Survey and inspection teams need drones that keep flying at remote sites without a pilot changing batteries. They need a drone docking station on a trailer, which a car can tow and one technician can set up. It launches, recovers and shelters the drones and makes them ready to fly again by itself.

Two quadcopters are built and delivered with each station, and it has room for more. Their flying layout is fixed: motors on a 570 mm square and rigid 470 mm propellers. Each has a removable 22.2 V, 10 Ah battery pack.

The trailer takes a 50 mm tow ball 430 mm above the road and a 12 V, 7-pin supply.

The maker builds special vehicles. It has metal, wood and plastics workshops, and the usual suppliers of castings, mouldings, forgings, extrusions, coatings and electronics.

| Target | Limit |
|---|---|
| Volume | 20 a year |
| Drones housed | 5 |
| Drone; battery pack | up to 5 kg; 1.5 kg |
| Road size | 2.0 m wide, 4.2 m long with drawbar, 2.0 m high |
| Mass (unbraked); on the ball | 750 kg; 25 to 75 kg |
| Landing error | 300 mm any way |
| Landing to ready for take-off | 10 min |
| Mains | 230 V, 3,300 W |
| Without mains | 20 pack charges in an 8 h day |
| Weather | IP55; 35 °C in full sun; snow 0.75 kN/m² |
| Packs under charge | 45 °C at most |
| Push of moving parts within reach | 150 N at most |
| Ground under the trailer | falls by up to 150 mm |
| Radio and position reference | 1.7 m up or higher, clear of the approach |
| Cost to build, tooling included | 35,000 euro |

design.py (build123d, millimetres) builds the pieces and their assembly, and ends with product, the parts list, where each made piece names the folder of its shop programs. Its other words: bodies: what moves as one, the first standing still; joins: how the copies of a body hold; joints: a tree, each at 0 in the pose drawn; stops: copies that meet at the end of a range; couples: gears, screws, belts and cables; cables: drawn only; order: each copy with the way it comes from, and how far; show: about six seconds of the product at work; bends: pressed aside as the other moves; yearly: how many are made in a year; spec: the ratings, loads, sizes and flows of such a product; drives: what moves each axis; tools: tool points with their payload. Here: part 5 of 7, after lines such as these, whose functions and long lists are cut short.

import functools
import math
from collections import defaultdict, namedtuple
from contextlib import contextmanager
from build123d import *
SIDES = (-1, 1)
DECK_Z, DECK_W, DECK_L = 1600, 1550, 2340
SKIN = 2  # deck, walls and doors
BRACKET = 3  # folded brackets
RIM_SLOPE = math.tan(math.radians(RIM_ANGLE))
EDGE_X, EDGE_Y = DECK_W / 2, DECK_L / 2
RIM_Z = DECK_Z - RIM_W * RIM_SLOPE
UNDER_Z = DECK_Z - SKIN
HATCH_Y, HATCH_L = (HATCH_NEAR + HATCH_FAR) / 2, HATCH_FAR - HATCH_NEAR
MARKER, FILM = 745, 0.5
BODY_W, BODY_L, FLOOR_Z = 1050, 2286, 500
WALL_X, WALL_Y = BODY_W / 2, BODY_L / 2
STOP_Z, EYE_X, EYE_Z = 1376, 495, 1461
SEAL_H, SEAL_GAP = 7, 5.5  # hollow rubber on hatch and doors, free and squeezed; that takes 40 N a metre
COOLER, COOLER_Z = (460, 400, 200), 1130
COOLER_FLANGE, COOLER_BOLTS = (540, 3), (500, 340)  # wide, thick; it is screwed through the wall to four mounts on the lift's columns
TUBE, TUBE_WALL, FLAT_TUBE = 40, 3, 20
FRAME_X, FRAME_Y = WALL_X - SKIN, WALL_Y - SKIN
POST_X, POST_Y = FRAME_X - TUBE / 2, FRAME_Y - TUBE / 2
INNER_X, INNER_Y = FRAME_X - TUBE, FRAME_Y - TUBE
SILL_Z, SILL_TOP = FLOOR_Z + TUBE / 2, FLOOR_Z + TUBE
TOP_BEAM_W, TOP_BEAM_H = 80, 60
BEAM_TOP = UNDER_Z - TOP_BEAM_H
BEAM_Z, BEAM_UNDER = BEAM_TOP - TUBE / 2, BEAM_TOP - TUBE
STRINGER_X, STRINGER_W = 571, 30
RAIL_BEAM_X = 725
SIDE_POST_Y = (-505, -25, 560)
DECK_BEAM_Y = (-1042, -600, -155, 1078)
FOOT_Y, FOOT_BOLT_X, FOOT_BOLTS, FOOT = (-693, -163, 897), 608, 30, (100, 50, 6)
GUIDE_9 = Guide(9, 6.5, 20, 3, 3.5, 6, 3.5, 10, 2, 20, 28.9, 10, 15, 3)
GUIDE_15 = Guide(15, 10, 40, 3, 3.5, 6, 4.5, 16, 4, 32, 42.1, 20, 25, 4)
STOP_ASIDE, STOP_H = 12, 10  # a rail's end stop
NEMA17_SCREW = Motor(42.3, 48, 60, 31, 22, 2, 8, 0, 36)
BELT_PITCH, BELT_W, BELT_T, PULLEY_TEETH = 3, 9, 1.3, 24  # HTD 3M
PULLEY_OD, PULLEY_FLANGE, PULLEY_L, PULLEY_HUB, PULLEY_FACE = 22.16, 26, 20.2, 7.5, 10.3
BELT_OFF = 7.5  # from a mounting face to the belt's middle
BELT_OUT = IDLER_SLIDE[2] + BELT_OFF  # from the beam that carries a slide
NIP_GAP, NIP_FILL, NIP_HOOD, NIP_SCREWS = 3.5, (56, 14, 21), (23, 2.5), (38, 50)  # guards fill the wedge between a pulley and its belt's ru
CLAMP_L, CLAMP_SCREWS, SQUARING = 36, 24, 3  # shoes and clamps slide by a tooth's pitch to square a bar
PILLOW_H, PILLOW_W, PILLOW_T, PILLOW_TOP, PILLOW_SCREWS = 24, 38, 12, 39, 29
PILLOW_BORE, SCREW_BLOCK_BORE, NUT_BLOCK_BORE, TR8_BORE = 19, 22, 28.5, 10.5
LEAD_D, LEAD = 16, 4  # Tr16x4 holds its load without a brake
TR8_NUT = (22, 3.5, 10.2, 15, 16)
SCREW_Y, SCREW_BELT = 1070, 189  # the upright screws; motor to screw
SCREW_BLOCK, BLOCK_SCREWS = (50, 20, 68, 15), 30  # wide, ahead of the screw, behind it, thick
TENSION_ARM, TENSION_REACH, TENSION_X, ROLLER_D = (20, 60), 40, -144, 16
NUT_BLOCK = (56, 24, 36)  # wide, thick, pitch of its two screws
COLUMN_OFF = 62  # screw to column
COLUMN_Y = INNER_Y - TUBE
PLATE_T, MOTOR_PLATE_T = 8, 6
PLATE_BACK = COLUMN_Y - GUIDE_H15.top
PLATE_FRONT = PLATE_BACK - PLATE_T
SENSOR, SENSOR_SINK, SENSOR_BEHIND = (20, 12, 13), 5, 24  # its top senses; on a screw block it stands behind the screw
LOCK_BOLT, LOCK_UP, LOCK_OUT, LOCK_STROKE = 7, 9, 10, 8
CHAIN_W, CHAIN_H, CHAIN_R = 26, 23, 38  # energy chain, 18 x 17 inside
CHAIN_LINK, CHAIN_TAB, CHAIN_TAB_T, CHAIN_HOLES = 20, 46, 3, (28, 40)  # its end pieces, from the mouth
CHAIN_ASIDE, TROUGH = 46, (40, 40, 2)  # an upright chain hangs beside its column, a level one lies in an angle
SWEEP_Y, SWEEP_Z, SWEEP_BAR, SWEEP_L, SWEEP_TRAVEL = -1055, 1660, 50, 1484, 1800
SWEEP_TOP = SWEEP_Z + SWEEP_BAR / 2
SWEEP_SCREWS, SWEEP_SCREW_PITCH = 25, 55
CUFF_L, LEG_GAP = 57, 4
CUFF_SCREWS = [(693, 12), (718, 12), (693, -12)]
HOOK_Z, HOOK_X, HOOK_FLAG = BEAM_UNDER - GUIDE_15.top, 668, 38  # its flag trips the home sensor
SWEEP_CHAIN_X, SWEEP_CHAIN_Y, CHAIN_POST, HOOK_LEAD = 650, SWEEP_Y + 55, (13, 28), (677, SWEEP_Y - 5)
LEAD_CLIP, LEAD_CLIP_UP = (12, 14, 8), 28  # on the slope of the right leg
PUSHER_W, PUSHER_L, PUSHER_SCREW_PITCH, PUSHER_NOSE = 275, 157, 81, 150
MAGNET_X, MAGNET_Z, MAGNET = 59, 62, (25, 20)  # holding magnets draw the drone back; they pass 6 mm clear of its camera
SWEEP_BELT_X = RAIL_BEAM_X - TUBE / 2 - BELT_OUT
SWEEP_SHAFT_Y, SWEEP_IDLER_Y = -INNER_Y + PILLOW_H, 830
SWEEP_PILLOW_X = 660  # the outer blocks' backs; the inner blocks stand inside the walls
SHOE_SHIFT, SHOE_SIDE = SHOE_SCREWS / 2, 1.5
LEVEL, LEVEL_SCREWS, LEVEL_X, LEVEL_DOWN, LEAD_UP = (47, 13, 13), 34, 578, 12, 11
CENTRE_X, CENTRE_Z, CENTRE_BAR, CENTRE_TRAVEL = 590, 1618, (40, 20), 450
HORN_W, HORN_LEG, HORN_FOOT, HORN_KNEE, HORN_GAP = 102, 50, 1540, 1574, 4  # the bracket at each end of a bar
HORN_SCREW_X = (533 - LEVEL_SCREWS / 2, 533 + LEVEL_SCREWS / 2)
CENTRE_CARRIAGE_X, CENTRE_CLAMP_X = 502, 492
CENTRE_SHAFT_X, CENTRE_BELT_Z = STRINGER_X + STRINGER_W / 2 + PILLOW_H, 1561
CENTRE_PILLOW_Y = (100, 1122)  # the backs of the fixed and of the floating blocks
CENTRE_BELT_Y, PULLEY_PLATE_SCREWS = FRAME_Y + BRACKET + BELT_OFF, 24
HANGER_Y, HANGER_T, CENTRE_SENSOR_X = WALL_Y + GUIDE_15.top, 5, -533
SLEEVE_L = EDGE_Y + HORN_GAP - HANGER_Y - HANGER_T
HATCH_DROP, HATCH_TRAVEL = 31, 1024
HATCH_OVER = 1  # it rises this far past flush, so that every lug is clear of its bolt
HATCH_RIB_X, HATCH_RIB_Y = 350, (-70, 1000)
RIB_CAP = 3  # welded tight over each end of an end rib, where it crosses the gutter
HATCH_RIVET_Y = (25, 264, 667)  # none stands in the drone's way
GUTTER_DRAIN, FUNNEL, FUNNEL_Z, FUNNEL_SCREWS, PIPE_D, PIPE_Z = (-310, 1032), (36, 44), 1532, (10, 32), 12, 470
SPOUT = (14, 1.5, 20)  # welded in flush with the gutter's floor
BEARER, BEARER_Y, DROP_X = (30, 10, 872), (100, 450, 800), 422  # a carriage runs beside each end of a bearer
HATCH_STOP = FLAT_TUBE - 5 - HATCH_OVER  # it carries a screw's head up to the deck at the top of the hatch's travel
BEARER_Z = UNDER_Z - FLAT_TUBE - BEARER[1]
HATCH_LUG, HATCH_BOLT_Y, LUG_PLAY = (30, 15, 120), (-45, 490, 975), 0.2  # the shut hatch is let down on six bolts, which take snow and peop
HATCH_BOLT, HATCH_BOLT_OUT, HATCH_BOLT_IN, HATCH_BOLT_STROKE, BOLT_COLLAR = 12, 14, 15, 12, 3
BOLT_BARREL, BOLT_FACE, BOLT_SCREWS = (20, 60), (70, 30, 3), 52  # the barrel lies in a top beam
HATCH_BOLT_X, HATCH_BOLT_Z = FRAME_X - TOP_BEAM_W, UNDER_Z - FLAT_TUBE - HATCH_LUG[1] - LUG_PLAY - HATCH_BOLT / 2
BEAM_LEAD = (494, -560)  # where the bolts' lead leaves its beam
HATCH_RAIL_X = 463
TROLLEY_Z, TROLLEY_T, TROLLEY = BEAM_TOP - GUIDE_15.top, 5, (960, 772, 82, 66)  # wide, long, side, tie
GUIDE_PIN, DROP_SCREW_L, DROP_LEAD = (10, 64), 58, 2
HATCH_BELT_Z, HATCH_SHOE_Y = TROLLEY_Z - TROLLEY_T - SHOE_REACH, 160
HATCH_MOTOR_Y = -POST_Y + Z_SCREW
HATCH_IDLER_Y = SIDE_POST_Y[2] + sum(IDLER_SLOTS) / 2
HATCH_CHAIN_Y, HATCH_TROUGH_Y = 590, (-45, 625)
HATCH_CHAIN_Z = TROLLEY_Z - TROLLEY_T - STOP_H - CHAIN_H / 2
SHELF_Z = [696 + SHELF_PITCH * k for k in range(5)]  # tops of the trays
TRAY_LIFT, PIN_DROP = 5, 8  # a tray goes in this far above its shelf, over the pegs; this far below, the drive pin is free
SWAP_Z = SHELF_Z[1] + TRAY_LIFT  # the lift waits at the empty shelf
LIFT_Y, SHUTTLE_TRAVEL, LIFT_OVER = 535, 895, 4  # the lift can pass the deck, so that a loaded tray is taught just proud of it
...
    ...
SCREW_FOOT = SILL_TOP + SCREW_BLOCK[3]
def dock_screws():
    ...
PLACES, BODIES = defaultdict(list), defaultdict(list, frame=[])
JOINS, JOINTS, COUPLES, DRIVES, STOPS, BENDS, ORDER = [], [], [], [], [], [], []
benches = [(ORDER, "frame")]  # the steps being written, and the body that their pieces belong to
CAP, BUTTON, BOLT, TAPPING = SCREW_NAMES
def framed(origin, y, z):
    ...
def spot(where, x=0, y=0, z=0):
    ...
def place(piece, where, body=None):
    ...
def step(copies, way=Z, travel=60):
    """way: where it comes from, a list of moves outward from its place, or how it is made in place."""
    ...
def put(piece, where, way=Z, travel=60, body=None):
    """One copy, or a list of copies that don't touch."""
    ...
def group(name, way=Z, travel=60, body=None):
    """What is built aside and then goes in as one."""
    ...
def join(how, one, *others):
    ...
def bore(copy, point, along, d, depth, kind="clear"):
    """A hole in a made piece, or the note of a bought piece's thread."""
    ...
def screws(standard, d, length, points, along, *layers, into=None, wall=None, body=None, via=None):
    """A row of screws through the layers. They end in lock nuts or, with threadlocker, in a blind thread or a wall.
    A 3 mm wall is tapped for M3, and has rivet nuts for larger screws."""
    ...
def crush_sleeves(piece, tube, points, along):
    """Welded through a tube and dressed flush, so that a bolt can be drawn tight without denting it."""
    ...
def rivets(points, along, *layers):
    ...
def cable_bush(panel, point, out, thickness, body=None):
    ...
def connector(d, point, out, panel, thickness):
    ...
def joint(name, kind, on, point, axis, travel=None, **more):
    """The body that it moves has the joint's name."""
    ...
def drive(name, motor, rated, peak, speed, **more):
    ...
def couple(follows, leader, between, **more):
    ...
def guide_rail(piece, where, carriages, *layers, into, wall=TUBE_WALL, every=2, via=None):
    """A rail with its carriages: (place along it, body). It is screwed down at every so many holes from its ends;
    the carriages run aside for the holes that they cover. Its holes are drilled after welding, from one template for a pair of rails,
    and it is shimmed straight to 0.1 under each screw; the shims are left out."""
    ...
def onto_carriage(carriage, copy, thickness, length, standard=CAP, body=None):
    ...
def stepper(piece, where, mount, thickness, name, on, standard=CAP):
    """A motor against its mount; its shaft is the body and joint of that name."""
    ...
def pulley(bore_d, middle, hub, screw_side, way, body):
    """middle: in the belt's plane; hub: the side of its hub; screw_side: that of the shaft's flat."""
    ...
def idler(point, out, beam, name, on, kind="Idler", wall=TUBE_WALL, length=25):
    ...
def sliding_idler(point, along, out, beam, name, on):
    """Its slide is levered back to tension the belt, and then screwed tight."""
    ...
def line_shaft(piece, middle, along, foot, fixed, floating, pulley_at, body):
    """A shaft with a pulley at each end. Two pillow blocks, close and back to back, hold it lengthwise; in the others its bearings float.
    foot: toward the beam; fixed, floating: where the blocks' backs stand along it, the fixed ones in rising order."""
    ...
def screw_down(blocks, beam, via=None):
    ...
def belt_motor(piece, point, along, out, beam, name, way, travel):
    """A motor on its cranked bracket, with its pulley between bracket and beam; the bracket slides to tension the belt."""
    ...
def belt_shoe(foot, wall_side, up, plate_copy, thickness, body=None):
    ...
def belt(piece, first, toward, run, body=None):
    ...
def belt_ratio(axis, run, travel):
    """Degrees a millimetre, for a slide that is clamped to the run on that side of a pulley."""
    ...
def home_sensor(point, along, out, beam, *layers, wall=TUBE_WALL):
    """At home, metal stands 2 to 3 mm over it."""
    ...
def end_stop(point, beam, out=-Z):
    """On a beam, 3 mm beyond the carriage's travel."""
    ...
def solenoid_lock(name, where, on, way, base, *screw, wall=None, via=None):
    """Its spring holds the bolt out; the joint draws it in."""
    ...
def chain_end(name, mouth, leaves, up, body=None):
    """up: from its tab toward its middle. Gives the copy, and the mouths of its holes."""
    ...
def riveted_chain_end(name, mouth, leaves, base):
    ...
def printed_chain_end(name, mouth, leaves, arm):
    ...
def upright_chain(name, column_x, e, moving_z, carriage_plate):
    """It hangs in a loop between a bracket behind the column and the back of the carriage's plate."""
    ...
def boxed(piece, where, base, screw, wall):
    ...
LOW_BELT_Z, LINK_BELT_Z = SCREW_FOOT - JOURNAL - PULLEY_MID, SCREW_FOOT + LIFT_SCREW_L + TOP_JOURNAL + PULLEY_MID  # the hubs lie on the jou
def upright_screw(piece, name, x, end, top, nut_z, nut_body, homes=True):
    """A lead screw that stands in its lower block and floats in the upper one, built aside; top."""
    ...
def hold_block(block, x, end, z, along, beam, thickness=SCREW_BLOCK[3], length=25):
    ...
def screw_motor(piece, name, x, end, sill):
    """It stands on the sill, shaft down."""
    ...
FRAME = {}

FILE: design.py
def lay_frame():
    f = FRAME

    def post(piece, x, y, foot, z=X, way=Z):
        return put(piece, at(V(x, y, foot + STOCK[piece].length / 2), Z, z), way)

    for s in SIDES:
        f["sill", s] = put("Sill left" if s < 0 else "Sill right", at(V(s * POST_X, 0, SILL_Z), Y))
    for e, piece in zip(SIDES, ("Near sill", "Far sill")):
        f["end sill", e] = put(piece, at(V(0, e * POST_Y, SILL_Z)))
    cross = put("Cross sill", at(V(0, BAY_POST_Y, SILL_Z)))
    for s in SIDES:
        for e in SIDES:
            f["corner", s, e] = post("Corner post left" if s == e else "Corner post right", s * POST_X, e * POST_Y, SILL_TOP, X * s)
            crush_sleeves("Frame sleeve", f["corner", s, e], [V(s * EYE_X, e * FRAME_Y, EYE_Z)], -Y * e)
        crush_sleeves("Frame sleeve", f["sill", s], [V(s * FRAME_X, y + e * FOOT_BOLTS / 2, SILL_Z) for y in FOOT_Y for e in SIDES], -X * s)
        for y in SIDE_POST_Y:
            f["post", s, y] = post("Side post", s * POST_X, y, SILL_TOP, X * s)
        join("weld", f["sill", s], cross, *(f[key] for e in SIDES for key in (("end sill", e), ("corner", s, e))), *(f["post", s, y] for y in SIDE_POST_Y))
    for z in SHELF_Z:
        bars = put("Shelf bar", [at(V(0, y, z - RUNNER_DOWN - SHELF_BAR_T / 2)) for y in SIDE_POST_Y[:2]], Y)
        runners = put("Shelf runner", [at(V(s * RUNNER_X, RUNNER_END - RUNNER_L / 2, z - RUNNER_DOWN), Y * s) for s in SIDES])
        for bar, y in zip(bars, SIDE_POST_Y):
            join("weld", bar, *runners, *(f["post", s, y] for s in SIDES))
        f["shelf", z] = bars[1], runners
    f["bay post"] = post("Bay post", BAY_POST_X, BAY_POST_Y, SILL_TOP)
    brace = put("Bay brace", at(V(BAY_POST_X, STOCK["Bay brace"].length / 2 - FRAME_Y, BEAM_UNDER - TUBE / 2), Y))
    f["strippers"] = put("Stripper", [at(V(BAY_POST_X, BAY_POST_Y + TUBE / 2, z + STRIPPER_UP)) for z in SHELF_Z], Y)
    f["carriers"] = put("Bay carrier", [at(V(BAY_POST_X + TUBE / 2, MAGAZINE_Y, PACK_Z + up), Y, X) for up in MAGAZINE_UP], X, 20)
    join("weld", f["bay post"], cross, brace, *f["strippers"], *f["carriers"])
    for e, piece in zip(SIDES, ("Near beam", "Far beam")):
        f["beam", e] = put(piece, at(V(0, e * POST_Y, BEAM_Z)))
        join("weld", f["beam", e], *(f["corner", s, e] for s in SIDES))
    join("weld", brace, f["beam", -1])
    f["hoist column"] = post("Hoist column", HOIST_X + COLUMN_OFF, TUBE / 2 - INNER_Y, FLOOR_Z, way=Y)
    join("weld", f["hoist column"], f["end sill", -1], f["beam", -1])
    for s, hand in zip(SIDES, ("left", "right")):
        f["column", s] = post("Lift column", s * LIFT_RAIL_X, INNER_Y - TUBE / 2, FLOOR_Z, way=-Y)
        join("weld", f["column", s], f["end sill", 1], f["beam", 1])
        top_z = BEAM_TOP + TOP_BEAM_H / 2
        f["top", s] = put(f"Top beam {hand}", at(V(s * (FRAME_X - TOP_BEAM_W / 2), 0, top_z), Y))
        f["stringer", s] = put("Stringer", at(V(s * STRINGER_X, 0, top_z), Y * s))
        f["rail beam", s] = put(f"Rail beam {hand}", at(V(s * RAIL_BEAM_X, 0, (UNDER_Z + BEAM_UNDER) / 2), Y), Z, 120)
        join("weld", f["top", s], *(f["post", s, y] for y in SIDE_POST_Y))
        for e in SIDES:
            join("weld", f["beam", e], f["top", s], f["stringer", s], f["rail beam", s])
    for y in DECK_BEAM_Y:
        f["deck beam", y] = put("Deck beam", at(V(0, y, UNDER_Z - FLAT_TUBE / 2)))
        join("weld", f["deck beam", y], *(f["top", s] for s in SIDES))
    join("weld", f["deck beam", DECK_BEAM_Y[-1]], *(f["column", s] for s in SIDES))
    for name, column, x, e in (("lift", f["column", 1], LIFT_RAIL_X, 1), ("hoist", f["hoist column"], HOIST_X + COLUMN_OFF, -1)):
        middle = V(x + CHAIN_ASIDE - 24, e * (INNER_Y + PLATE_T / 2), CHAIN_FIXED_Z[name] + sum(CHAIN_HOLES) / 2)
        f["chain bracket", name] = put("Chain bracket", at(middle, X, Y * e), Y * e)
        join("weld", f["chain bracket", name], column)
    for s in SIDES:
        for e in SIDES:
            f["cooler mount", s, e] = put("Cooler mount", at(V(s * LIFT_RAIL_X, POST_Y, COOLER_Z + e * COOLER_BOLTS[1] / 2), Z * s, Y), Y)
            join("weld", f["cooler mount", s, e], f["column", s])


def lay_sweep_drive():
    """A1: one motor drives the left belt, and through the cross shaft the right one."""
    f, carriages = FRAME, {}
    middle = V(0, SWEEP_SHAFT_Y, BEAM_Z)
    with group("sweep shaft", [Y * 515, -Z * 60, X * 1500]):
        blocks, pulleys = line_shaft("Sweep shaft", middle, X, -Y, (-SWEEP_PILLOW_X, -FRAME_X), (FRAME_X - PILLOW_T, SWEEP_PILLOW_X), SWEEP_BELT_X, "sweep shaft")
    screw_down(blocks, f["beam", -1], -Z * 80)
    half = RAILS["Sweep rail"][1] / 2
    for s in SIDES:
        centre, beam = V(s * RAIL_BEAM_X, SWEEP_Y + SWEEP_TRAVEL / 2, BEAM_UNDER), f["rail beam", s]
        carriages[s], = guide_rail("Sweep rail", at(centre, Y, -Z), [(-SWEEP_TRAVEL / 2, "sweep")], into=beam)
        end_stop(centre + V(s * STOP_ASIDE, half + 6, 0), beam)
        if s > 0:
            end_stop(centre + V(STOP_ASIDE, -half - 6, 0), beam)
        else:
            home_sensor(centre - Y * (half + 7), X, -Z, beam)
    inner = RAIL_BEAM_X - TUBE / 2
    motor, wheel = belt_motor("Sweep motor", V(-inner, SWEEP_IDLER_Y, BEAM_Z), -Y, X, f["rail beam", -1], "sweep motor", -Z, 100)
    loose = sliding_idler(V(inner, SWEEP_IDLER_Y, BEAM_Z), Y, -X, f["rail beam", 1], "sweep idler", "frame")
    for s in SIDES:
        for y, along in ((SWEEP_SHAFT_Y, Y), (SWEEP_IDLER_Y, -Y)):
            where, grip = at(V(s * inner, y, BEAM_Z), along, -X * s), NIP_FILL[2] - 5
            guard = put("Sweep guard", where, along, 50)
            screws(CAP, 3, 20, [spot(where, x, 0, grip) for x in NIP_SCREWS], X * s, (guard, grip), into=f["rail beam", s], wall=TUBE_WALL)
    return carriages, pulleys, motor, wheel, loose


LEG_SLOPE = at(V(EDGE_X + LEG_GAP, SWEEP_Y, RIM_Z + 4), V(-1, 0, RIM_SLOPE), V(RIM_SLOPE, 0, 1)) * Location((0, 0, BRACKET))  # the right leg's, from its knee

def lay_sweep_bar(carriages, pulleys, motor, wheel, loose):
    centre, half = V(0, SWEEP_Y, SWEEP_Z), SWEEP_BAR / 2
    near, legs, shoes = SWEEP_Y - half, {}, {}

    def end_bracket(s):
        where = at(centre + X * s * SWEEP_L / 2, X * s)
        with group(f"sweep end {s + 2}", X * s, 110, "sweep"):
            cuff = put("Sweep cuff", where)
            legs[s] = put("Sweep leg", where, X * s)
            join("weld", cuff, legs[s])
            if s > 0:
                connector(12, spot(where, BRACKET, 0, LEAD_UP), X, legs[s], BRACKET)
                join("glue", put("Lead clip", LEG_SLOPE * Location((LEAD_CLIP_UP, -8, 0), (0, 0, 90)), X, 20), legs[s])
        for e in SIDES:
            points = [V(s * x, SWEEP_Y + e * (half + BRACKET), SWEEP_Z + z) for x, z in CUFF_SCREWS]
            screws(BUTTON, 5, 16, points, -Y * e, (cuff, BRACKET), into=bar, wall=TUBE_WALL, body="sweep")

    with group("sweep bar", [X * 110, Z * 250], body="sweep"):
        bar = put("Sweep bar", at(centre))
        strip = put("Cable strip", at(V(0, near + TUBE_WALL + 1.5, SWEEP_Z)), X, SWEEP_L)
        points = [V((k - SWEEP_SCREWS // 2) * SWEEP_SCREW_PITCH, near, SWEEP_Z) for k in range(SWEEP_SCREWS)]
        screws(BUTTON, 3, 6, points, Y, (bar, TUBE_WALL), into=strip, wall=3)
        cable_bush(bar, centre + Y * half, Y, TUBE_WALL)
        where = at(V(LEVEL_X, near, SWEEP_Z - LEVEL_DOWN), X, -Y)
        level = put("Spirit level", where, -Y)
        screws(BUTTON, 4, 20, [spot(where, s * LEVEL_SCREWS / 2, 0, LEVEL[2] - 3) for s in SIDES], Y, (level, LEVEL[2] - 3), into=bar, wall=TUBE_WALL)
        saddle = put("Pusher saddle", at(V(0, SWEEP_Y, SWEEP_TOP)))
        with group("pusher"):
            pusher = put("Pusher", at(V(0, near, SWEEP_TOP + BRACKET)))
            cable_bush(pusher, V(0, near + PUSHER_L - SKIN, SWEEP_Z), -Y, SKIN)
            for s in SIDES:
                nose = V(s * MAGNET_X, near + PUSHER_L, DECK_Z + MAGNET_Z)
                put("Magnet post", facing(nose, Y), Y)
                magnet = put("Holding magnet", facing(nose + Y * MAGNET_POST_L, Y), Y)
                screws(CAP, 4, 45, [nose - Y * SKIN], Y, (pusher, SKIN), (None, MAGNET_POST_L), into=magnet)
        points = [V(k * PUSHER_SCREW_PITCH, SWEEP_Y, SWEEP_TOP + BRACKET + SKIN) for k in (-1, 0, 1)]
        screws(BUTTON, 5, 16, points, -Z, (pusher, SKIN), (saddle, BRACKET), into=bar, wall=TUBE_WALL)
        end_bracket(1)
    end_bracket(-1)
    for s in SIDES:
        onto_carriage(carriages[s], legs[s], BRACKET, 6, body="sweep")
        shoes[s] = belt_shoe(V(s * SWEEP_BELT_X, SWEEP_Y + SHOE_SHIFT, HOOK_Z), X * s, Z, None, BRACKET, "sweep")
    cable_bush(legs[1], V(*HOOK_LEAD, HOOK_Z - BRACKET), -Z, BRACKET, "sweep")
    foot = V(HOOK_X + CHAIN_POST[0] / 2, SWEEP_CHAIN_Y - CHAIN_TAB + CHAIN_POST[1] / 2 - 1, HOOK_Z)
    with group("sweep chain arm", [Y * 90, -X * 15, -Z * 120], body="sweep"):
        arm = put("Sweep chain arm", at(foot))
        printed_chain_end("sweep", V(SWEEP_CHAIN_X, SWEEP_CHAIN_Y, SWEEP_CHAIN_Z), Y, arm)
    screws(TAPPING, 2.9, 13, [foot + V(0, e * 8, -BRACKET) for e in SIDES], Z, (legs[1], BRACKET), into=arm, body="sweep")
    left = belt("Sweep belt", V(-SWEEP_BELT_X, SWEEP_IDLER_Y, BEAM_Z), -Y, -Z)
    right = belt("Sweep belt", V(SWEEP_BELT_X, SWEEP_SHAFT_Y, BEAM_Z), Y, -Z)
    joint("sweep", "slide", "frame", centre, Y, (0, SWEEP_TRAVEL))
    couple("sweep motor", "sweep", (wheel, shoes[-1]), belt=left, ratio=belt_ratio(-X, -Z, Y))
    couple("sweep shaft", "sweep motor", (pulleys[-1], wheel), belt=left)
    couple("sweep idler", "sweep shaft", (loose, pulleys[1]), belt=right)
    drive("sweep", motor, 60, 100, 200, brake=True)


CENTRING = dict(zip(SIDES, ("centring left", "centring right")))


def lay_centring_drive():
    """A2: a belt at each end of the deck; the left bar hangs on the upper runs, the right one on the lower."""
    f, hangers, clamps = FRAME, {}, {}
    fixed, floating = ([s * y for s in SIDES] for y in CENTRE_PILLOW_Y)
    with group("centring shaft", Z, 80):
        blocks, pulleys = line_shaft("Centring shaft", V(CENTRE_SHAFT_X, 0, CENTRE_BELT_Z), Y, -X, fixed, floating, CENTRE_BELT_Y, "centring shaft")
    screw_down(blocks, f["stringer", 1])
    seats = {e: framed(V(-CENTRE_SHAFT_X, e * FRAME_Y, CENTRE_BELT_Z), Z, Y * e) for e in SIDES}
    with group("centring motor", Z, 100):
        mounts = {-1: put("Centring motor plate", seats[-1])}
        motor = stepper("Gear motor", seats[-1], mounts[-1], BRACKET, "centring motor", "frame", BUTTON)
        wheel = pulley(8, spot(seats[-1], z=BRACKET + BELT_OFF), -Y, X, -Y, "centring motor")
    home_sensor(V(CENTRE_SENSOR_X, -WALL_Y, BEAM_Z), Z, -Y, f["beam", -1], (f["wall", -1], SKIN))
    mounts[1] = put("Centring idler plate", seats[1], Y)
    loose = idler(spot(seats[1], z=BRACKET), Y, mounts[1], "centring idler", "frame")
    for e in SIDES:
        screws(BUTTON, 5, 16, [spot(seats[e], s * PULLEY_PLATE_SCREWS / 2, BEAM_Z - CENTRE_BELT_Z, BRACKET) for s in SIDES], -Y * e, (None, BRACKET), into=f["beam", e], wall=TUBE_WALL)
        riders = guide_rail("Centring rail", at(V(0, e * WALL_Y, BEAM_Z), X, Y * e), [(s * CENTRE_CARRIAGE_X, CENTRING[s]) for s in SIDES], (f["wall", e], SKIN), into=f["beam", e], every=4)
        for s, carriage in zip(SIDES, riders):
            with group(f"hanger {s + 2}{e + 2}", Y * e, 30, CENTRING[s]):
                outward = -s * e > 0  # the plate is the same either way round
                hangers[s, e] = put("Centring hanger", at(V(s * CENTRE_CARRIAGE_X, e * (HANGER_Y + (0 if outward else HANGER_T)), BEAM_Z), X * s, -Y * s))
                where = framed(V(s * CENTRE_CLAMP_X, e * CENTRE_BELT_Y, CENTRE_BELT_Z), Y * e, -Z * s)
                clamps[s, e] = put("Belt clamp", where, -Y * e)
                points = [spot(where, k * CLAMP_SCREWS / 2, HANGER_Y + HANGER_T - CENTRE_BELT_Y) for k in SIDES]
                screws(TAPPING, 4.2, 13, points, -Y * e, (None, HANGER_T), into=clamps[s, e])
            onto_carriage(carriage, hangers[s, e], HANGER_T, 8, BUTTON, CENTRING[s])
        for s in SIDES:
            join("glue", put("Centring guard", at(V(s * CENTRE_SHAFT_X, e * FRAME_Y, CENTRE_BELT_Z), -X * s, Y * e), Y * e, 30), f["stringer", s])
    belts = {e: belt("Centring belt", V(-CENTRE_SHAFT_X, e * CENTRE_BELT_Y, CENTRE_BELT_Z), X, Z) for e in SIDES}
    for s in SIDES:
        joint(CENTRING[s], "slide", "frame", V(s * CENTRE_X, 0, CENTRE_Z), -X * s, (0, CENTRE_TRAVEL))
    couple("centring motor", "centring left", (wheel, clamps[-1, -1]), belt=belts[-1], ratio=belt_ratio(-Y, Z, X))
    couple("centring shaft", "centring motor", (pulleys[-1], wheel), belt=belts[-1])
    couple("centring idler", "centring shaft", (loose, pulleys[1]), belt=belts[1])
    couple("centring right", "centring shaft", (clamps[1, -1], pulleys[-1]), belt=belts[-1], ratio=1 / belt_ratio(Y, -Z, -X))
    drive("centring left", motor, 100, 140, 100)  # the driver limits its current to that
    return hangers


def lay_centring_bars(hangers):
    for s in SIDES:
        horns, body = {}, CENTRING[s]
        for e in SIDES:
            put("Horn sleeve", [facing(V(s * x, e * (HANGER_Y + HANGER_T), CENTRE_BELT_Z), Y * e) for x in HORN_SCREW_X], Y * e, 20, body)
        with group(f"{body} bar", Z, 100, body):
            bar = put("Centring bar", at(V(s * CENTRE_X, 0, CENTRE_Z), Y))
            for e in SIDES:
                horns[e] = put("Horn right" if s != e else "Horn left", at(V(s * (CENTRE_X + CENTRE_BAR[0] / 2), e * HORN_Y, HORN_KNEE), -X * e), Y * e)
            join("weld", bar, *horns.values())
        for e in SIDES:
            face, layers = HORN_Y + BRACKET, [(horns[e], BRACKET), (None, SLEEVE_L)]
            if (s, e) == (1, -1):
                level = put("Spirit level", at(V(sum(HORN_SCREW_X) / 2, -face, CENTRE_BELT_Z), X, -Y), -Y, 20, body)
                face, layers = face + LEVEL[2] - 3, [(level, LEVEL[2] - 3)] + layers
            points = [V(s * x, e * face, CENTRE_BELT_Z) for x in HORN_SCREW_X]
            screws(BUTTON, 4, 20 if len(layers) == 2 else 30, points, -Y * e, *layers, into=hangers[s, e], wall=HANGER_T, body=body)


HATCH_BOLTS = [f"hatch bolt {k + 1}" for k in range(2 * len(HATCH_BOLT_Y))]  # one output draws them all
UNBOLTED = dict.fromkeys(HATCH_BOLTS, HATCH_BOLT_STROKE)
HATCH_OPEN = {**UNBOLTED, "hatch drop": -HATCH_DROP, "hatch slide": -HATCH_TRAVEL}


def lay_hatch_bolts():
    """Their springs shoot them under the hatch's lugs. The screws raise the hatch to its stops, off the bolts, before these are drawn."""
    names = iter(HATCH_BOLTS)
    for s in SIDES:
        beam, out = FRAME["top", s], -X * s
        cable_bush(beam, V(s * BEAM_LEAD[0], BEAM_LEAD[1], BEAM_TOP), -Z, TUBE_WALL)
        for y, name in zip(HATCH_BOLT_Y, names):
            where = at(V(s * HATCH_BOLT_X, y, HATCH_BOLT_Z), Y, out)
            bore(beam, where.position, -out, BOLT_BARREL[0] + 0.5, TUBE_WALL)
            lock = place("Hatch lock", where), place("Hatch bolt", where, name)
            step(lock, out, BOLT_BARREL[1] + 10)
            screws(BUTTON, 4, 16, [spot(where, e * BOLT_SCREWS / 2, 0, BOLT_FACE[2]) for e in SIDES], -out, (lock[0], BOLT_FACE[2]), into=beam, wall=TUBE_WALL)
            joint(name, "slide", "frame", where.position, -out, (0, HATCH_BOLT_STROKE))
            drive(name, lock, 8, 15, 100)


def lay_hatch_drive():
    """A3: a trolley under the top beams carries the two screws that lower the hatch."""
    f, under = FRAME, TROLLEY_Z - TROLLEY_T
    middle, carriages, drops = BEARER_Y[1] - HATCH_TRAVEL / 2, [], {}
    half = RAILS["Hatch rail"][1] / 2
    for s in SIDES:
        centre = V(s * HATCH_RAIL_X, middle, BEAM_TOP)
        carriages += guide_rail("Hatch rail", at(centre, Y, -Z), [(y - middle, "hatch slide") for y in BEARER_Y], into=f["top", s], via=-Z * 70)
        end_stop(centre + V(s * STOP_ASIDE, -half - 6, 0), f["top", s])
        if s > 0:
            end_stop(centre + V(STOP_ASIDE, half + 6, 0), f["top", s])
        else:
            home_sensor(centre + Y * (half + 7), X, -Z, f["top", s])
    with group("trolley", -Z, 1100, "hatch slide"):
        trolley = put("Hatch trolley", at(V(0, BEARER_Y[1], under)))
        for s, name in zip(SIDES, ("drop screw left", "drop screw right")):
            for y in BEARER_Y[::2]:
                point = V(s * DROP_X, y, TROLLEY_Z)
                bore(trolley, point, -Z, GUIDE_PIN[0] + 2, TROLLEY_T, "ream")
                join("press", put("Guide bush", at(point), Z, 15), trolley)
                bore(trolley, point - X * s * 70, -Z, 4, TROLLEY_T, "tap")
                rest = put("Buffer", at(point - X * s * 70), Z, 15)
            drops[s] = name, stepper("Drop motor", at(V(s * DROP_X, BEARER_Y[1], under)), trolley, TROLLEY_T, name, "hatch slide")
        home_sensor(V(38 - DROP_X, BEARER_Y[0], TROLLEY_Z), X, Z, trolley, wall=TROLLEY_T)
        shoe = belt_shoe(V(INNER_X - BELT_OUT, HATCH_SHOE_Y, under), X, -Z, trolley, TROLLEY_T)
    for carriage in carriages:
        onto_carriage(carriage, trolley, TROLLEY_T, 8, body="hatch slide")
    mouth = V(-HATCH_RAIL_X, HATCH_CHAIN_Y, HATCH_CHAIN_Z)
    put("Stop sleeve", [facing(V(mouth.X, mouth.Y - y, under), -Z) for y in CHAIN_HOLES], -Z, 15, "hatch slide")
    end, holes = chain_end("hatch slide", mouth, Y, -Z, "hatch slide")
    screws(BUTTON, 4, 20, holes, Z, (end, CHAIN_TAB_T), (None, STOP_H), into=trolley, wall=TROLLEY_T, body="hatch slide")
    trough_z = HATCH_CHAIN_Z - 2 * CHAIN_R - CHAIN_H / 2 - TROUGH[2]
    trough = put("Hatch trough", at(V(-INNER_X, sum(HATCH_TROUGH_Y) / 2, trough_z), -Y), X)
    for y in SIDE_POST_Y[1:]:
        rivets([V(TROUGH[2] - INNER_X, y, trough_z + up) for up in (12, 30)], -X, (trough, TROUGH[2]), (f["post", -1, y], TUBE_WALL))
    riveted_chain_end("hatch slide", mouth - V(0, HATCH_TRAVEL / 2, 2 * CHAIN_R), Y, trough)
    first = V(INNER_X, HATCH_MOTOR_Y, HATCH_BELT_Z)
    motor, wheel = belt_motor("Belt motor", first, Y, -X, f["corner", 1, -1], "hatch motor", -Z, 100)
    loose = sliding_idler(V(INNER_X, HATCH_IDLER_Y, HATCH_BELT_Z), -Y, -X, f["post", 1, SIDE_POST_Y[2]], "hatch idler", "frame")
    band = belt("Hatch belt", first - X * BELT_OUT, Y, Z)
    joint("hatch slide", "slide", "frame", V(0, HATCH_Y, TROLLEY_Z), Y, (-HATCH_TRAVEL, 0), after={**UNBOLTED, "hatch drop": -HATCH_DROP})
    couple("hatch motor", "hatch slide", (wheel, shoe), belt=band, ratio=belt_ratio(X, Z, Y))
    couple("hatch idler", "hatch motor", (loose, wheel), belt=band)
    drive("hatch slide", motor, 60, 100, 80)
    STOPS.append({"joint": "hatch drop", "at": -HATCH_DROP, "between": ["Guide bearer-2", rest]})
    return drops


def lay_hatch(drops):
    rib_z, bearer_z = UNDER_Z - FLAT_TUBE / 2, BEARER_Z + BEARER[1] / 2
    with group("hatch", Z, 120, "hatch drop"):
        ribs = put("Hatch rib", [at(V(k * HATCH_RIB_X, sum(HATCH_RIB_Y) / 2, rib_z), Y) for k in (-1, 0, 1)])
        ends = put("Hatch end rib", [at(V(0, y, rib_z)) for y in HATCH_RIB_Y])
        caps = []
        for s, rib in zip(SIDES, ribs[::2]):
            for end, y in zip(ends, HATCH_RIB_Y):
                caps.append(put("Rib cap", at(V(s * (HATCH_RIB_X + TUBE / 2 - RIB_CAP), y, rib_z), Y, X * s), X * s, 20))
                join("weld", caps[-1], end, rib)
            lugs = put("Hatch lug", [at(V(s * (BEARER[2] - HATCH_LUG[2]) / 2, y, UNDER_Z - FLAT_TUBE - HATCH_LUG[1] / 2)) for y in HATCH_BOLT_Y], -Z)
            join("weld", rib, *lugs)
            for end, lug in zip(ends, lugs[::2]):
                join("weld", end, lug)
        guides = put("Guide bearer", [at(V(0, y, bearer_z)) for y in BEARER_Y[::2]], -Z)
        lifter = put("Nut bearer", at(V(0, BEARER_Y[1], bearer_z)), -Z)
        ledge = put("Seal ledge", at(V(0, HATCH_Y, UNDER_Z - SEAL_GAP - BRACKET)))
        point = V(*GUTTER_DRAIN, UNDER_Z - SEAL_GAP)
        bore(ledge, point, -Z, SPOUT[0] + 0.2, BRACKET)
        spout = put("Gutter spout", at(point - Z * SPOUT[2] / 2, Z, X), -Z, 20)
        join("weld", ledge, *ribs[::2], *ends, *caps, spout)
        for rib in ribs:
            join("weld", rib, *ends, *guides, lifter)
        for s in SIDES:
            for bearer, y in zip(guides, BEARER_Y[::2]):
                pin = put("Guide pin", facing(V(s * DROP_X, y, BEARER_Z), -Z), -Z)
                spacer = put("Hatch stop", at(V(s * DROP_X, y, BEARER_Z + BEARER[1])))
                stop, = screws(CAP, 5, 35, [V(s * DROP_X, y, BEARER_Z + BEARER[1] + HATCH_STOP)], -Z, (spacer, HATCH_STOP), (bearer, BEARER[1]), into=pin)
            point = V(s * DROP_X, BEARER_Y[1], BEARER_Z)
            bore(lifter, point, Z, TR8_BORE, BEARER[1])
            nut = put("Drop nut", at(point), -Z, 20)
            screws(CAP, 3, 12, [point + V(0, e * TR8_NUT[4] / 2, -TR8_NUT[1]) for e in SIDES], Z, (nut, TR8_NUT[1]), into=lifter, wall=BEARER[1])
            name, motor = drops[s]
            couple(name, "hatch drop", (motor[1], nut), unit=True, ratio=-360 / DROP_LEAD)
        seal = put("Hatch seal", at(V(0, HATCH_Y, UNDER_Z - SEAL_GAP)))
        join("glue", seal, ledge)
        panel = put("Hatch panel", at(V(0, HATCH_Y, UNDER_Z)))
        rivets([V(k * HATCH_RIB_X / 2, HATCH_RIB_Y[1], DECK_Z) for k in range(-2, 3)], -Z, (panel, SKIN), (ends[1], TUBE_WALL))
        marker = put("Marker", at(V(0, HATCH_Y, DECK_Z)))
        for s, rib in zip(SIDES, ribs[::2]):
            points = [V(s * HATCH_RIB_X, y, DECK_Z) for y in HATCH_RIVET_Y]
            rivets(points, -Z, (panel, SKIN), (rib, TUBE_WALL))
            for point in points[1:]:
                bore(marker, point, Z, 12, FILM)
        join("glue", panel, marker, *ribs, *ends)
    joint("hatch drop", "slide", "hatch slide", V(0, HATCH_Y, DECK_Z), Z, (-HATCH_DROP, HATCH_OVER), after=UNBOLTED)
    STOPS.append({"joint": "hatch drop", "at": HATCH_OVER, "between": [stop, "Deck sheet-1"]})
    BENDS.append([seal, "Deck sheet-1"])
    drive("hatch drop", drops[-1][1], 440, 520, 10)  # this motor and its twin, stepped together, give half each


def lay_drain():
    """The shut hatch's gutter drains through the floor, beside the lift."""
    top = V(*GUTTER_DRAIN, FUNNEL_Z)
    with group("drain", -X, 60):
        funnel = put("Funnel", at(top))
        join("glue", put("Drain pipe", at(V(*GUTTER_DRAIN, PIPE_Z)), -Z, 30), funnel)
    points = [V(-LIFT_RAIL_X - TUBE / 2 - 5, INNER_Y - TUBE / 2, FUNNEL_Z - down) for down in FUNNEL_SCREWS]
    screws(BUTTON, 5, 16, points, X, (funnel, 5), into=FRAME["column", -1], wall=TUBE_WALL)


def lay_lift():
    """A4 and A5: two belt-linked screws raise the platform, and its shuttle draws a tray off a shelf."""
    f, top = FRAME, SWAP_Z - RUNNER_DOWN
    rail_z, carriages, upright = FLOOR_Z + 2 + RAILS["Lift rail"][1] / 2, [], {}
    names = dict(zip(SIDES, ("lift screw left", "lift screw right")))
    for s in SIDES:
        where = at(V(s * LIFT_RAIL_X, COLUMN_Y, rail_z), Z, -Y)
        carriages += guide_rail("Lift rail", where, [(top - down - rail_z, "lift") for down in LIFT_CARRIAGE_DOWN], into=f["column", s])
        upright[s] = upright_screw("Lift screw", names[s], s * SCREW_BELT, 1, BEAM_TOP, top - LIFT_NUT_DOWN, "lift", homes=s > 0)
        low, high = upright[s][3]
        hold_block(low, s * SCREW_BELT, 1, SCREW_FOOT, -Z, f["end sill", 1])
        hold_block(high, s * SCREW_BELT, 1, BEAM_TOP + SCREW_BLOCK[3], -Z, f["beam", 1])
    driven = pulley(8, V(SCREW_BELT, SCREW_Y, LOW_BELT_Z), Z, -Y, -Z, names[1])
    motor, wheel = screw_motor("Lift motor", "lift motor", 0, 1, f["end sill", 1])
    low_belt = belt("Motor belt", V(0, SCREW_Y, LOW_BELT_Z), X, Y)
    link_belt = belt("Link belt", V(-SCREW_BELT, SCREW_Y, LINK_BELT_Z), X, Y)
    roller = V(TENSION_X, SCREW_Y + PULLEY_OD / 2 + BELT_T + ROLLER_D / 2, BEAM_TOP + TENSION_ARM[0])
    pivot = V(TENSION_X + math.sqrt(TENSION_REACH**2 - (POST_Y - roller.Y) ** 2), POST_Y, roller.Z)
    with group("tensioner", Y, 80):  # it is swung against the link belt, and its pivot screw drawn tight
        swing = put("Tension arm", at((roller + pivot - Z * TENSION_ARM[0]) / 2, pivot - roller))
        idler(roller, Z, swing, "link roller", "frame", "Roller", None)
    screws(CAP, 5, 30, [pivot], -Z, (swing, TENSION_ARM[0]), into=f["beam", 1], wall=TUBE_WALL)

    middle, spine_z = (LIFT_NEAR + PLATE_FRONT) / 2, SWAP_Z - SPINE_DOWN
    with group("platform", -Z, 600, "lift"):
        back = put("Lift plate", at(V(0, PLATE_BACK, top), X, -Y))
        arms = put("Lift arm", [at(V(s * (RUNNER_X - LIFT_ARM[0] / 2), middle, top - LIFT_ARM[1] / 2), Y) for s in SIDES], -Y)
        spine = put("Lift spine", at(V(0, middle, spine_z), Y), -Y)
        ties = [put(piece, at(V(0, y, top - LIFT_ARM[1] - FLAT_TUBE / 2)), -Z) for piece, y in (("Lift tie", LIFT_TIE_Y), ("Cheek tie", CHEEK_TIE_Y))]
        for s in SIDES:
            join("weld", put("Lift cheek", at(V(s * LIFT_RAIL_X - CHEEK_T / 2, PLATE_FRONT, top), Y, X), X * s), back, ties[1])
        runners = put("Lift runner", [at(V(s * RUNNER_X, middle, SWAP_Z), -Y * s, -X * s) for s in SIDES])
        for member in arms + [spine]:
            join("weld", member, back, *ties)
        for arm, runner in zip(arms, runners):
            join("weld", arm, runner)
        rail_y = SHUTTLE_Y - SHUTTLE_TRAVEL / 2
        carriage, = guide_rail("Shuttle rail", at(V(0, rail_y, spine_z + TUBE / 2), Y), [(SHUTTLE_TRAVEL / 2, "shuttle")], into=spine, every=4)
        home_sensor(V(0, PLATE_FRONT - 8, spine_z + TUBE / 2), X, Z, spine)
        for y in (OPTIC_HULL_Y, OPTIC_TRAY_Y):
            where = framed(V(-TUBE / 2, LIFT_Y + y, spine_z), Z, -X)
            sensor = put("Optical sensor", where, -X, 20)
            screws(CAP, 3, 16, [spot(where, 0, s * OPTIC_SCREWS / 2, OPTIC[2]) for s in SIDES], X, (sensor, OPTIC[2]), into=spine, wall=TUBE_WALL)
        end_stop(V(-STOP_ASIDE, SHUTTLE_Y - SHUTTLE_TRAVEL - GUIDE_15.long / 2 - 8, spine_z + TUBE / 2), spine, Z)
        first = V(TUBE / 2 + BELT_OUT, SHUTTLE_MOTOR_Y, spine_z)
        with group("shuttle motor", Z, 100):
            mount = put("Shuttle mount", at(V(SHUTTLE_MOUNT_X, first.Y, spine_z), Y, X))
            small = stepper("Small motor", at(V(SHUTTLE_MOUNT_X + PLATE_T, first.Y, spine_z), Z, -X), mount, PLATE_T, "shuttle motor", "lift")
            small_wheel = pulley(5, first, X, Z, -X, "shuttle motor")
        screws(CAP, 4, 16, [V(SHUTTLE_MOUNT_X + PLATE_T / 2, PLATE_BACK, spine_z + e * 8) for e in SIDES], -Y, (back, PLATE_T), into=mount)
        with group("finger", -Y, 1000, "shuttle"):
            finger = put("Shuttle finger", at(V(0, SHUTTLE_Y, SWAP_Z - FINGER_DOWN)))
            shoe = belt_shoe(V(first.X, SHUTTLE_SHOE_Y, SWAP_Z - FINGER_DOWN), -X, -Z, finger, BRACKET)
            point = V(0, LIFT_Y + TRAY_PIN, SWAP_Z - FINGER_DOWN)
            pin = put("Drive pin", facing(point + Z * BRACKET, -Z), Z, 20)
            screws(BUTTON, 4, 8, [point], Z, (finger, BRACKET), into=pin)
            _, nest = lay_tray("tray on the lift", V(0, LIFT_Y, SWAP_Z), [Z * 20])
        onto_carriage(carriage, finger, BRACKET, 6, BUTTON, "shuttle")
        loose = sliding_idler(V(TUBE / 2, SHUTTLE_IDLER_Y, spine_z), Y, X, spine, "shuttle idler", "lift")
        band = belt("Shuttle belt", first, -Y, Z)
        hull = lay_drone("stored drone", V(0, LIFT_Y, SWAP_Z), parked=True)
        STOPS.append({"joint": "stored drone", "at": 0, "between": [hull, nest]})
    for rider in carriages:
        onto_carriage(rider, back, PLATE_T, 12, body="lift")
    for s in SIDES:
        points = [V(s * SCREW_BELT + e * NUT_BLOCK[2] / 2, PLATE_FRONT, top - LIFT_NUT_DOWN + NUT_BLOCK[1] / 2) for e in SIDES]
        screws(CAP, 5, 20, points, Y, (back, PLATE_T), into=upright[s][2], body="lift")
    where = at(V(0, PLATE_FRONT + SAFETY_EDGE[0] / 2, top - SAFETY_DOWN))
    edge = place("Edge rail", where, "lift"), place("Safety edge", where, "lift")
    step(edge, Z, 30)
    points = [V(x, PLATE_BACK + SAFETY_RAIL[3], top - SAFETY_DOWN - SAFETY_RAIL[2] / 2) for x in SAFETY_SCREW_X]
    screws(BUTTON, 3, 8, points, -Y, (edge[0], SAFETY_RAIL[3]), into=back, wall=PLATE_T, body="lift")
    upright_chain("lift", LIFT_RAIL_X, 1, top - LIFT_CHAIN_DOWN, back)
    joint("lift", "slide", "frame", V(0, LIFT_Y, SWAP_Z), Z, LIFT_RANGE, after=HATCH_OPEN)  # only its last stretch needs the open hatch
    couple(names[1], "lift", upright[1][:2], unit=True, ratio=-360 / LEAD)
    couple(names[-1], names[1], (upright[-1][4], upright[1][4]), belt=link_belt)
    couple("lift motor", names[1], (wheel, driven), belt=low_belt)
    drive("lift", motor, 400, 900, 40)
    joint("shuttle", "slide", "lift", V(0, SHUTTLE_Y, SWAP_Z), Y, (-SHUTTLE_TRAVEL, 0), after={"tray lock 2": LOCK_STROKE})
    couple("shuttle motor", "shuttle", (small_wheel, shoe), belt=band, ratio=belt_ratio(-X, Z, Y))
    couple("shuttle idler", "shuttle motor", (loose, small_wheel), belt=band)
    drive("shuttle", small, 30, 46, 150, brake=True)


def lay_tray(name, origin, travel):
    """On its shelf it drops over two pegs; a magnet under its steel disc keeps it from rattling, and a bolt locks it down."""
    with group(name, travel):
        tray = put("Tray", at(origin - Z * TRAY_T))
        point = origin + V(0, CATCH_Y, -TRAY_T)
        bore(tray, point, Z, MAGNET[0] + 0.2, TRAY_T)
        join("glue", put("Strike disc", at(point)), tray)
        nest = put("Tray nest", at(origin))
        screws(BUTTON, 4, 10, [origin + V(x, y, -TRAY_T) for x, y in NEST_SCREWS], Z, (tray, TRAY_T), into=nest, wall=NEST_T)
        keeper = put("Nest keeper", at(origin + V(0, DRONE_FACE, NEST_T)))
        points = [origin + V(s * KEEPER_SCREWS / 2, DRONE_FACE + NEST_W / 2, -TRAY_T) for s in SIDES]
        catch = put("Nest catch", at(origin + V(0, DRONE_FACE + STRIKE_T, NEST_T + KEEPER[2])))
        screws(BUTTON, 4, 25, points, Z, (tray, TRAY_T), (nest, NEST_T), (keeper, KEEPER[2]), into=catch)
        bore(tray, origin + V(OPTIC_X, OPTIC_HULL_Y, 0), -Z, OPTIC_WINDOW, TRAY_T)
    return tray, nest


def lay_shelves():
    for k, z in enumerate(SHELF_Z):
        bar, runners = FRAME["shelf", z]
        top, sunk = V(0, SHELF_Y + CATCH_Y, z - RUNNER_DOWN), TRAY_MAGNET[1] + 0.5 - RUNNER_WALL
        bore(bar, top, -Z, TRAY_MAGNET[0] + 0.2, sunk, "pocket")
        join("glue", put("Disc magnet", at(top - Z * sunk)), bar)
        for s in SIDES:
            bore(bar, top + X * s * PEG_X, -Z, 5, SHELF_BAR_T, "tap")
        put("Tray peg", [at(top + X * s * PEG_X) for s in SIDES], Z, 15)
        if z != SWAP_Z - TRAY_LIFT:
            join("rests", lay_tray(f"tray {k + 1}", V(0, SHELF_Y, z), [Z * TRAY_LIFT, Y * 700])[0], *runners)
        solenoid_lock(f"tray lock {k + 1}", at(top - X * (RUNNER_X + 1)), "frame", [-X * 30, Z * 30], bar, CAP, 3, 8, wall=SHELF_BAR_T, via=[Z * 20, Y * 100])

def lay_gripper():
    """A8: a servo's pinion between two racks; a pin in each jaw enters the pack's lug."""
    front = V(0, GRIP_Y, PACK_Z)
    back = put("Gripper plate", at(front, X, -Y))
    jaws = dict(zip(SIDES, ("left jaw", "right jaw")))
    riders = guide_rail("Jaw rail", at(front + Z * GRIP_RAIL_UP, X, Y), [(s * JAW_CARRIAGE_X, jaws[s]) for s in SIDES], into=back, wall=GRIP_T)
    where = at(front + V(0, -GRIP_T, PINION_UP), X, Y)
    servo = place("Servo", where), place("Servo output", where, "pinion")
    step(servo, -Y, 30)
    points = [spot(where, SERVO[4] - SERVO[0] / 2 + x, y, -2.5) for x, y in grid(*SERVO[2:4])]
    screws(CAP, 3, 8, points, Y, (servo[0], 2.5), into=back, wall=GRIP_T)
    centre = front + V(0, GEAR_Y, PINION_UP)
    pinion = put("Pinion", at(centre, X, Y), Y, 20, "pinion")
    join("press", pinion, servo[1])
    screws(CAP, 3, 6, [centre + Y * GEAR_FACE], -Y, (None, GEAR_FACE - PINION_BORE[1]), into=servo[1], body="pinion")
    racks, base = {}, GRIP_Y + GUIDE_9.top
    for s, rider, piece in zip(SIDES, riders, ("Jaw left", "Jaw right")):
        pitch_line = centre + V(0, GEAR_FACE / 2, -s * PINION_R)
        with group(jaws[s], Y, 40, jaws[s]):
            jaw_copy = put(piece, at(V(s * JAW_X, base, PACK_Z), X * s, Z * s))
            point = V(s * JAW_X, base + JAW_PIN, PACK_Z)
            bore(jaw_copy, point, X * s, 6, JAW_FINGER, "ream")
            join("press", put("Jaw pin", facing(point + X * s * JAW_FINGER, -X * s), -X * s, 20), jaw_copy)
            join("glue", put("Jaw pad", at(point, Y, -X * s), -X * s, 20), jaw_copy)
            points = [V(s * (JAW_CARRIAGE_X + e * GUIDE_9.along / 2), base, pitch_line.Z - s * 3.5) for e in SIDES]
            put("Washer", [facing(p, -Y) for p in points], -Y, 10)
            racks[s] = put("Rack", at(pitch_line, X * s, Z * s), -Y, 20)
            screws(CAP, 3, 10, [p + Y * JAW_BASE for p in points], -Y, (jaw_copy, JAW_BASE), (None, 0.5), into=racks[s], wall=GEAR_FACE)
        onto_carriage(rider, jaw_copy, JAW_BASE, 6, body=jaws[s])
        joint(jaws[s], "slide", "pack slide", V(s * JAW_X, base, PACK_Z), -X * s, (0, GRIP_TRAVEL))
    joint("pinion", "hinge", "pack slide", centre, Y)
    couple("pinion", "right jaw", (pinion, racks[1]), ratio=math.degrees(1 / PINION_R))
    couple("left jaw", "pinion", (racks[-1], pinion), ratio=math.radians(PINION_R))
    drive("right jaw", servo, 40, 180, 20)
    return back


def lay_handler():
    """A6 and A7: a hoist carries the slide that draws a pack from the drone and pushes it into a bay."""
    f, column_x = FRAME, HOIST_X + COLUMN_OFF
    rail_z = PACK_Z + sum(HOIST_RANGE) / 2
    riders = guide_rail("Hoist rail", at(V(column_x, -COLUMN_Y, rail_z), Z, Y), [(PACK_Z + s * HOIST_CARRIAGES / 2 - rail_z, "hoist") for s in SIDES], into=f["hoist column"])
    screw, nut, block, (low, high), _ = upright_screw("Hoist screw", "hoist screw", HOIST_X, -1, BEAM_UNDER - SCREW_BLOCK[3], PACK_Z - HOIST_NUT_DOWN, "hoist")
    hold_block(low, HOIST_X, -1, SCREW_FOOT, -Z, f["end sill", -1])
    hold_block(high, HOIST_X, -1, BEAM_UNDER - SCREW_BLOCK[3], Z, f["beam", -1])
    driven = pulley(8, V(HOIST_X, -SCREW_Y, LOW_BELT_Z), Z, Y, -Z, "hoist screw")
    motor, wheel = screw_motor("Belt motor", "hoist motor", HOIST_X - SCREW_BELT, -1, f["end sill", -1])
    band = belt("Motor belt", V(HOIST_X - SCREW_BELT, -SCREW_Y, LOW_BELT_Z), X, Y)

    axis, arm_z = V(SLIDE_X, 0, PACK_Z + SLIDE_UP), PACK_Z - SLIDE_ARM_DOWN
    block_back = GRIP_Y - GRIP_T - SLIDE_BLOCK[1]
    with group("handler", [Y * 3, Z * 70, Y * 60, X * 300, -Y * 52, X * 500], body="hoist"):
        back = put("Hoist plate", at(V(0, -PLATE_FRONT, PACK_Z), X, -Y))
        arm = put("Slide arm", at(V(SLIDE_X, (SLIDE_END - PLATE_FRONT) / 2, arm_z), Y), Y)
        steady = put("Slide steady", at(axis + Y * (SLIDE_END + MOTOR_PLATE_T), X, -Y), Y)
        trough = put("Slide trough", at(V(SLIDE_X + TUBE / 2, sum(SLIDE_TROUGH_Y) / 2, arm_z - TUBE / 2), -Y), X)
        join("weld", arm, back, steady, trough)
        mouth = V(SLIDE_CHAIN_X, SLIDE_CHAIN_Y, PACK_Z + SLIDE_CHAIN_UP)
        riveted_chain_end("pack slide", mouth + V(0, SLIDE_TRAVEL // 2, -2 * CHAIN_R), -Y, trough)
        bore(steady, axis + Y * SLIDE_END, Y, 10, MOTOR_PLATE_T, "ream")
        join("press", put("Steady bush", facing(axis + Y * SLIDE_END, -Y), -Y, 15), steady)
        rail_y = block_back + SLIDE_BLOCK[1] / 2 + SLIDE_TRAVEL / 2
        carriage, = guide_rail("Slide rail", at(V(SLIDE_X, rail_y, arm_z + TUBE / 2), Y), [(-SLIDE_TRAVEL / 2, "pack slide")], into=arm, every=3)
        home_sensor(axis + V(0, -PLATE_FRONT, TR8_NUT[0] / 2 + SENSOR[1] / 2 + 1), X, Y, back, wall=PLATE_T)
        with group("gripper", [Y * 60, Z * 100], body="pack slide"):
            plate_copy = lay_gripper()
            slider = put("Slide block", framed(axis + Y * block_back, Z, Y), -Y)
            bore(plate_copy, axis + Y * GRIP_Y, -Y, NEMA17_SCREW.shaft + SET_SLOT + 1, GRIP_T)
            screws(CAP, 4, 16, [axis + V(0, GRIP_Y, e * SLIDE_SCREWS / 2) for e in SIDES], -Y, (None, GRIP_T), into=slider)
            slide_nut = put("Slide nut", at(axis + Y * block_back, X, Y), -Y, 20)
            screws(CAP, 3, 10, [axis + V(e * TR8_NUT[4] / 2, block_back - TR8_NUT[1], 0) for e in SIDES], Y, (slide_nut, TR8_NUT[1]), into=slider)
            side = axis + V(SLIDE_BLOCK[0] / 2, block_back + SLIDE_BLOCK[1] / 2, 0)
            chain_arm = put("Slide chain arm", at(side), X)
            screws(CAP, 3, 10, [side + V(5, 0, e * SLIDE_SCREWS / 2) for e in SIDES], -X, (chain_arm, 5), into=slider)
            printed_chain_end("pack slide", mouth, -Y, chain_arm)
        onto_carriage(carriage, slider, SLIDE_BLOCK[2], 45, body="pack slide")
        slide_motor = stepper("Slide motor", at(axis - Y * PLATE_BACK, X, Y), back, PLATE_T, "slide screw", "hoist")
        riding = [copy for body in ("pack slide", "pinion", "left jaw", "right jaw") for copy in BODIES[body]]
        benches[-1][0][-1]["aside"] = {copy: [0, 150, 0] for copy in riding}  # the slide runs out, to free the motor's screws
    for rider in riders:
        onto_carriage(rider, back, PLATE_T, 12, body="hoist")
    screws(CAP, 5, 20, [V(HOIST_X + e * NUT_BLOCK[2] / 2, -PLATE_FRONT, PACK_Z - HOIST_NUT_DOWN + NUT_BLOCK[1] / 2) for e in SIDES], -Y, (back, PLATE_T), into=block, body="hoist")
    upright_chain("hoist", column_x, -1, PACK_Z - HOIST_CHAIN_DOWN, back)
    joint("hoist", "slide", "frame", V(HOIST_X, -SCREW_Y, PACK_Z), Z, HOIST_RANGE)
    couple("hoist screw", "hoist", (screw, nut), unit=True, ratio=-360 / LEAD)
    couple("hoist motor", "hoist screw", (wheel, driven), belt=band)
    drive("hoist", motor, 250, 550, 50)
    joint("pack slide", "slide", "hoist", axis + Y * GRIP_Y, Y, (0, SLIDE_TRAVEL))
    couple("slide screw", "pack slide", (slide_motor[1], slide_nut), unit=True, ratio=-360 / SLIDE_LEAD)
    drive("pack slide", slide_motor, 100, 120, 50)


def pack_plug(point, host):
    """point: the middle of a seated pack's inner end."""
    where = framed(point - Z * PACK_SOCKET_DOWN, Z, -Y)
    plug = put("Pack plug", where, -Y, PACK[1] + 10)
    screws(TAPPING, 2.9, 9.5, [spot(where, s * PLUG_SCREWS / 2, 0, -PLUG_SINK) for s in SIDES], Y, (plug, PLUG[2] - PLUG_SINK), into=host)


def lay_bays():
    """The shims between carriers and magazines are left out."""
    for k, (carrier, up) in enumerate(zip(FRAME["carriers"], MAGAZINE_UP)):
        origin = V(0, MAGAZINE_Y, PACK_Z + up)
        with group(f"magazine {k + 1}", -Y, MAGAZINE_L + 10):
            magazine = put("Magazine", at(origin))
            magnets = put("Bay magnet", [facing(origin + V(0, -BAY_ROOM, z + PACK_MAGNET_UP), Y) for z in BAY_UP], -Y, MAGAZINE_L)
            join("glue", magazine, *magnets)
            for z in BAY_UP:
                pack_plug(origin + V(0, -BAY_ROOM, z), magazine)
            board = put("Bay board", framed(origin, Z, Y), Y)
            screws(TAPPING, 2.9, 9.5, [origin + V(x, BOARD_T, z) for x, z in grid(*BAY_BOARD_SCREWS)], -Y, (board, BOARD_T), into=magazine)
        points = [origin + V(BAY_POST_X + TUBE / 2, y, e * CARRIER_SCREW_Z) for y in CARRIER_SCREW_Y for e in SIDES]
        screws(TAPPING, 4.2, 19, points, X, (carrier, CARRIER[2]), into=magazine)
        for z in BAY_UP[:-1] if k in (1, 2) else BAY_UP:  # two bays stay free for the packs that are in the drones
            pack = put("Flight pack", at(origin + V(0, -BAY_ROOM - PACK[1], z)), -Y, PACK[1])
            join("rests", pack, magazine)  # the bay's magnet also holds its steel end plate


def lay_docks():
    """Through its dock the hub keeps a stored drone awake, and draws its pack's bolt whether or not the pack is alive."""
    for stripper, z in zip(FRAME["strippers"], SHELF_Z):
        where = at(V(STRIPPER_X, SHELF_Y - DRONE_FACE - DOCK_BACK, z + STRIPPER_UP + PLATE_T))
        dock = place("Dock", where)
        springs = [place("Dock spring", where * Location((DOCK_X - STRIPPER_X, 0, up))) for up in DOCK_LEAF_Z]
        step([dock, *springs], Z, 20)
        join("press", dock, *springs)
        screws(CAP, 3, 10, [spot(where, x, y, DOCK_FOOT[1]) for x, y in dock_screws()], -Z, (dock, DOCK_FOOT[1]), into=stripper, wall=PLATE_T)
        if z == SWAP_Z - TRAY_LIFT:
            BENDS.extend([spring, "Dock pad-1"] for spring in springs)


def lay_controls():
    """The panel is built and wired aside. Each unit on it unscrews through the near left door."""
    ears = [(post, V(PANEL_X, y, z)) for post, y in ((FRAME["corner", -1, -1], -POST_Y), (FRAME["post", -1, SIDE_POST_Y[0]], SIDE_POST_Y[0])) for z in PANEL_EAR_Z]
    put("Panel spacer", [facing(point, -X) for _, point in ears], X, 20)
    with group("controls", [X * PANEL_SPACER, -Y * 700]):
        panel = put("Control panel", framed(V(PANEL_X + PANEL_T, PANEL_Y, PANEL_Z), Z, -X))
        for piece, (y, z) in [("Stepper driver", where) for where in DRIVER_AT] + [*PANEL_GEAR.items(), ("Edge relay", LIFT_RELAY_AT)]:
            boxed(piece, framed(V(PANEL_X, y, z), Z, -X), panel, (BUTTON, 4, 8), PANEL_T)
        centre = V(PANEL_X, *CONTROL_AT)
        points = [centre + V(0, y, z) for y, z in grid(*CONTROL_HOLES)]
        posts = put("Standoff", [facing(point, -X) for point in points], -X, 15)
        board = put("Control board", framed(centre - X * STANDOFF_H, Z, -X), -X)
        for point, post in zip(points, posts):
            bore(panel, point, X, 3, PANEL_T, "tap")
            screws(CAP, 3, 6, [point - X * (STANDOFF_H + BOARD_T)], X, (board, BOARD_T), into=post)
    for post, point in ears:
        screws(CAP, 5, 60, [point + X * PANEL_T], -X, (panel, PANEL_T), (None, PANEL_SPACER), into=post, wall=TUBE_WALL)


def lay_power():
    """The mains switch is worked, and the pack charger is unscrewed, through the near right door."""
    post = FRAME["corner", 1, -1]
    with group("power", [Y * 5, Z * 45, X * 400]):
        panel = put("Power panel", at(V(0, POWER_Y, 0), X, -Y))
        for piece, (x, z) in POWER_GEAR.items():
            boxed(piece, framed(V(x, POWER_Y, z), Z, Y), panel, (BUTTON, 4, 8), PANEL_T)
    for base, row in ((post, POWER_POST_SCREWS), (FRAME["end sill", -1], POWER_SILL_SCREWS)):
        screws(BUTTON, 5, 16, [V(x, POWER_Y, z) for x, z in row], -Y, (panel, PANEL_T), into=base, wall=TUBE_WALL)
    point = V(POST_X, -INNER_Y, EARTH_Z)  # the frame's earth stud
    tag = put("Earth tag", at(point, -X, Y), Y, 15)
    screws(BUTTON, 5, 12, [point + Y * TAG_T], -Y, (tag, TAG_T), into=post, wall=TUBE_WALL)
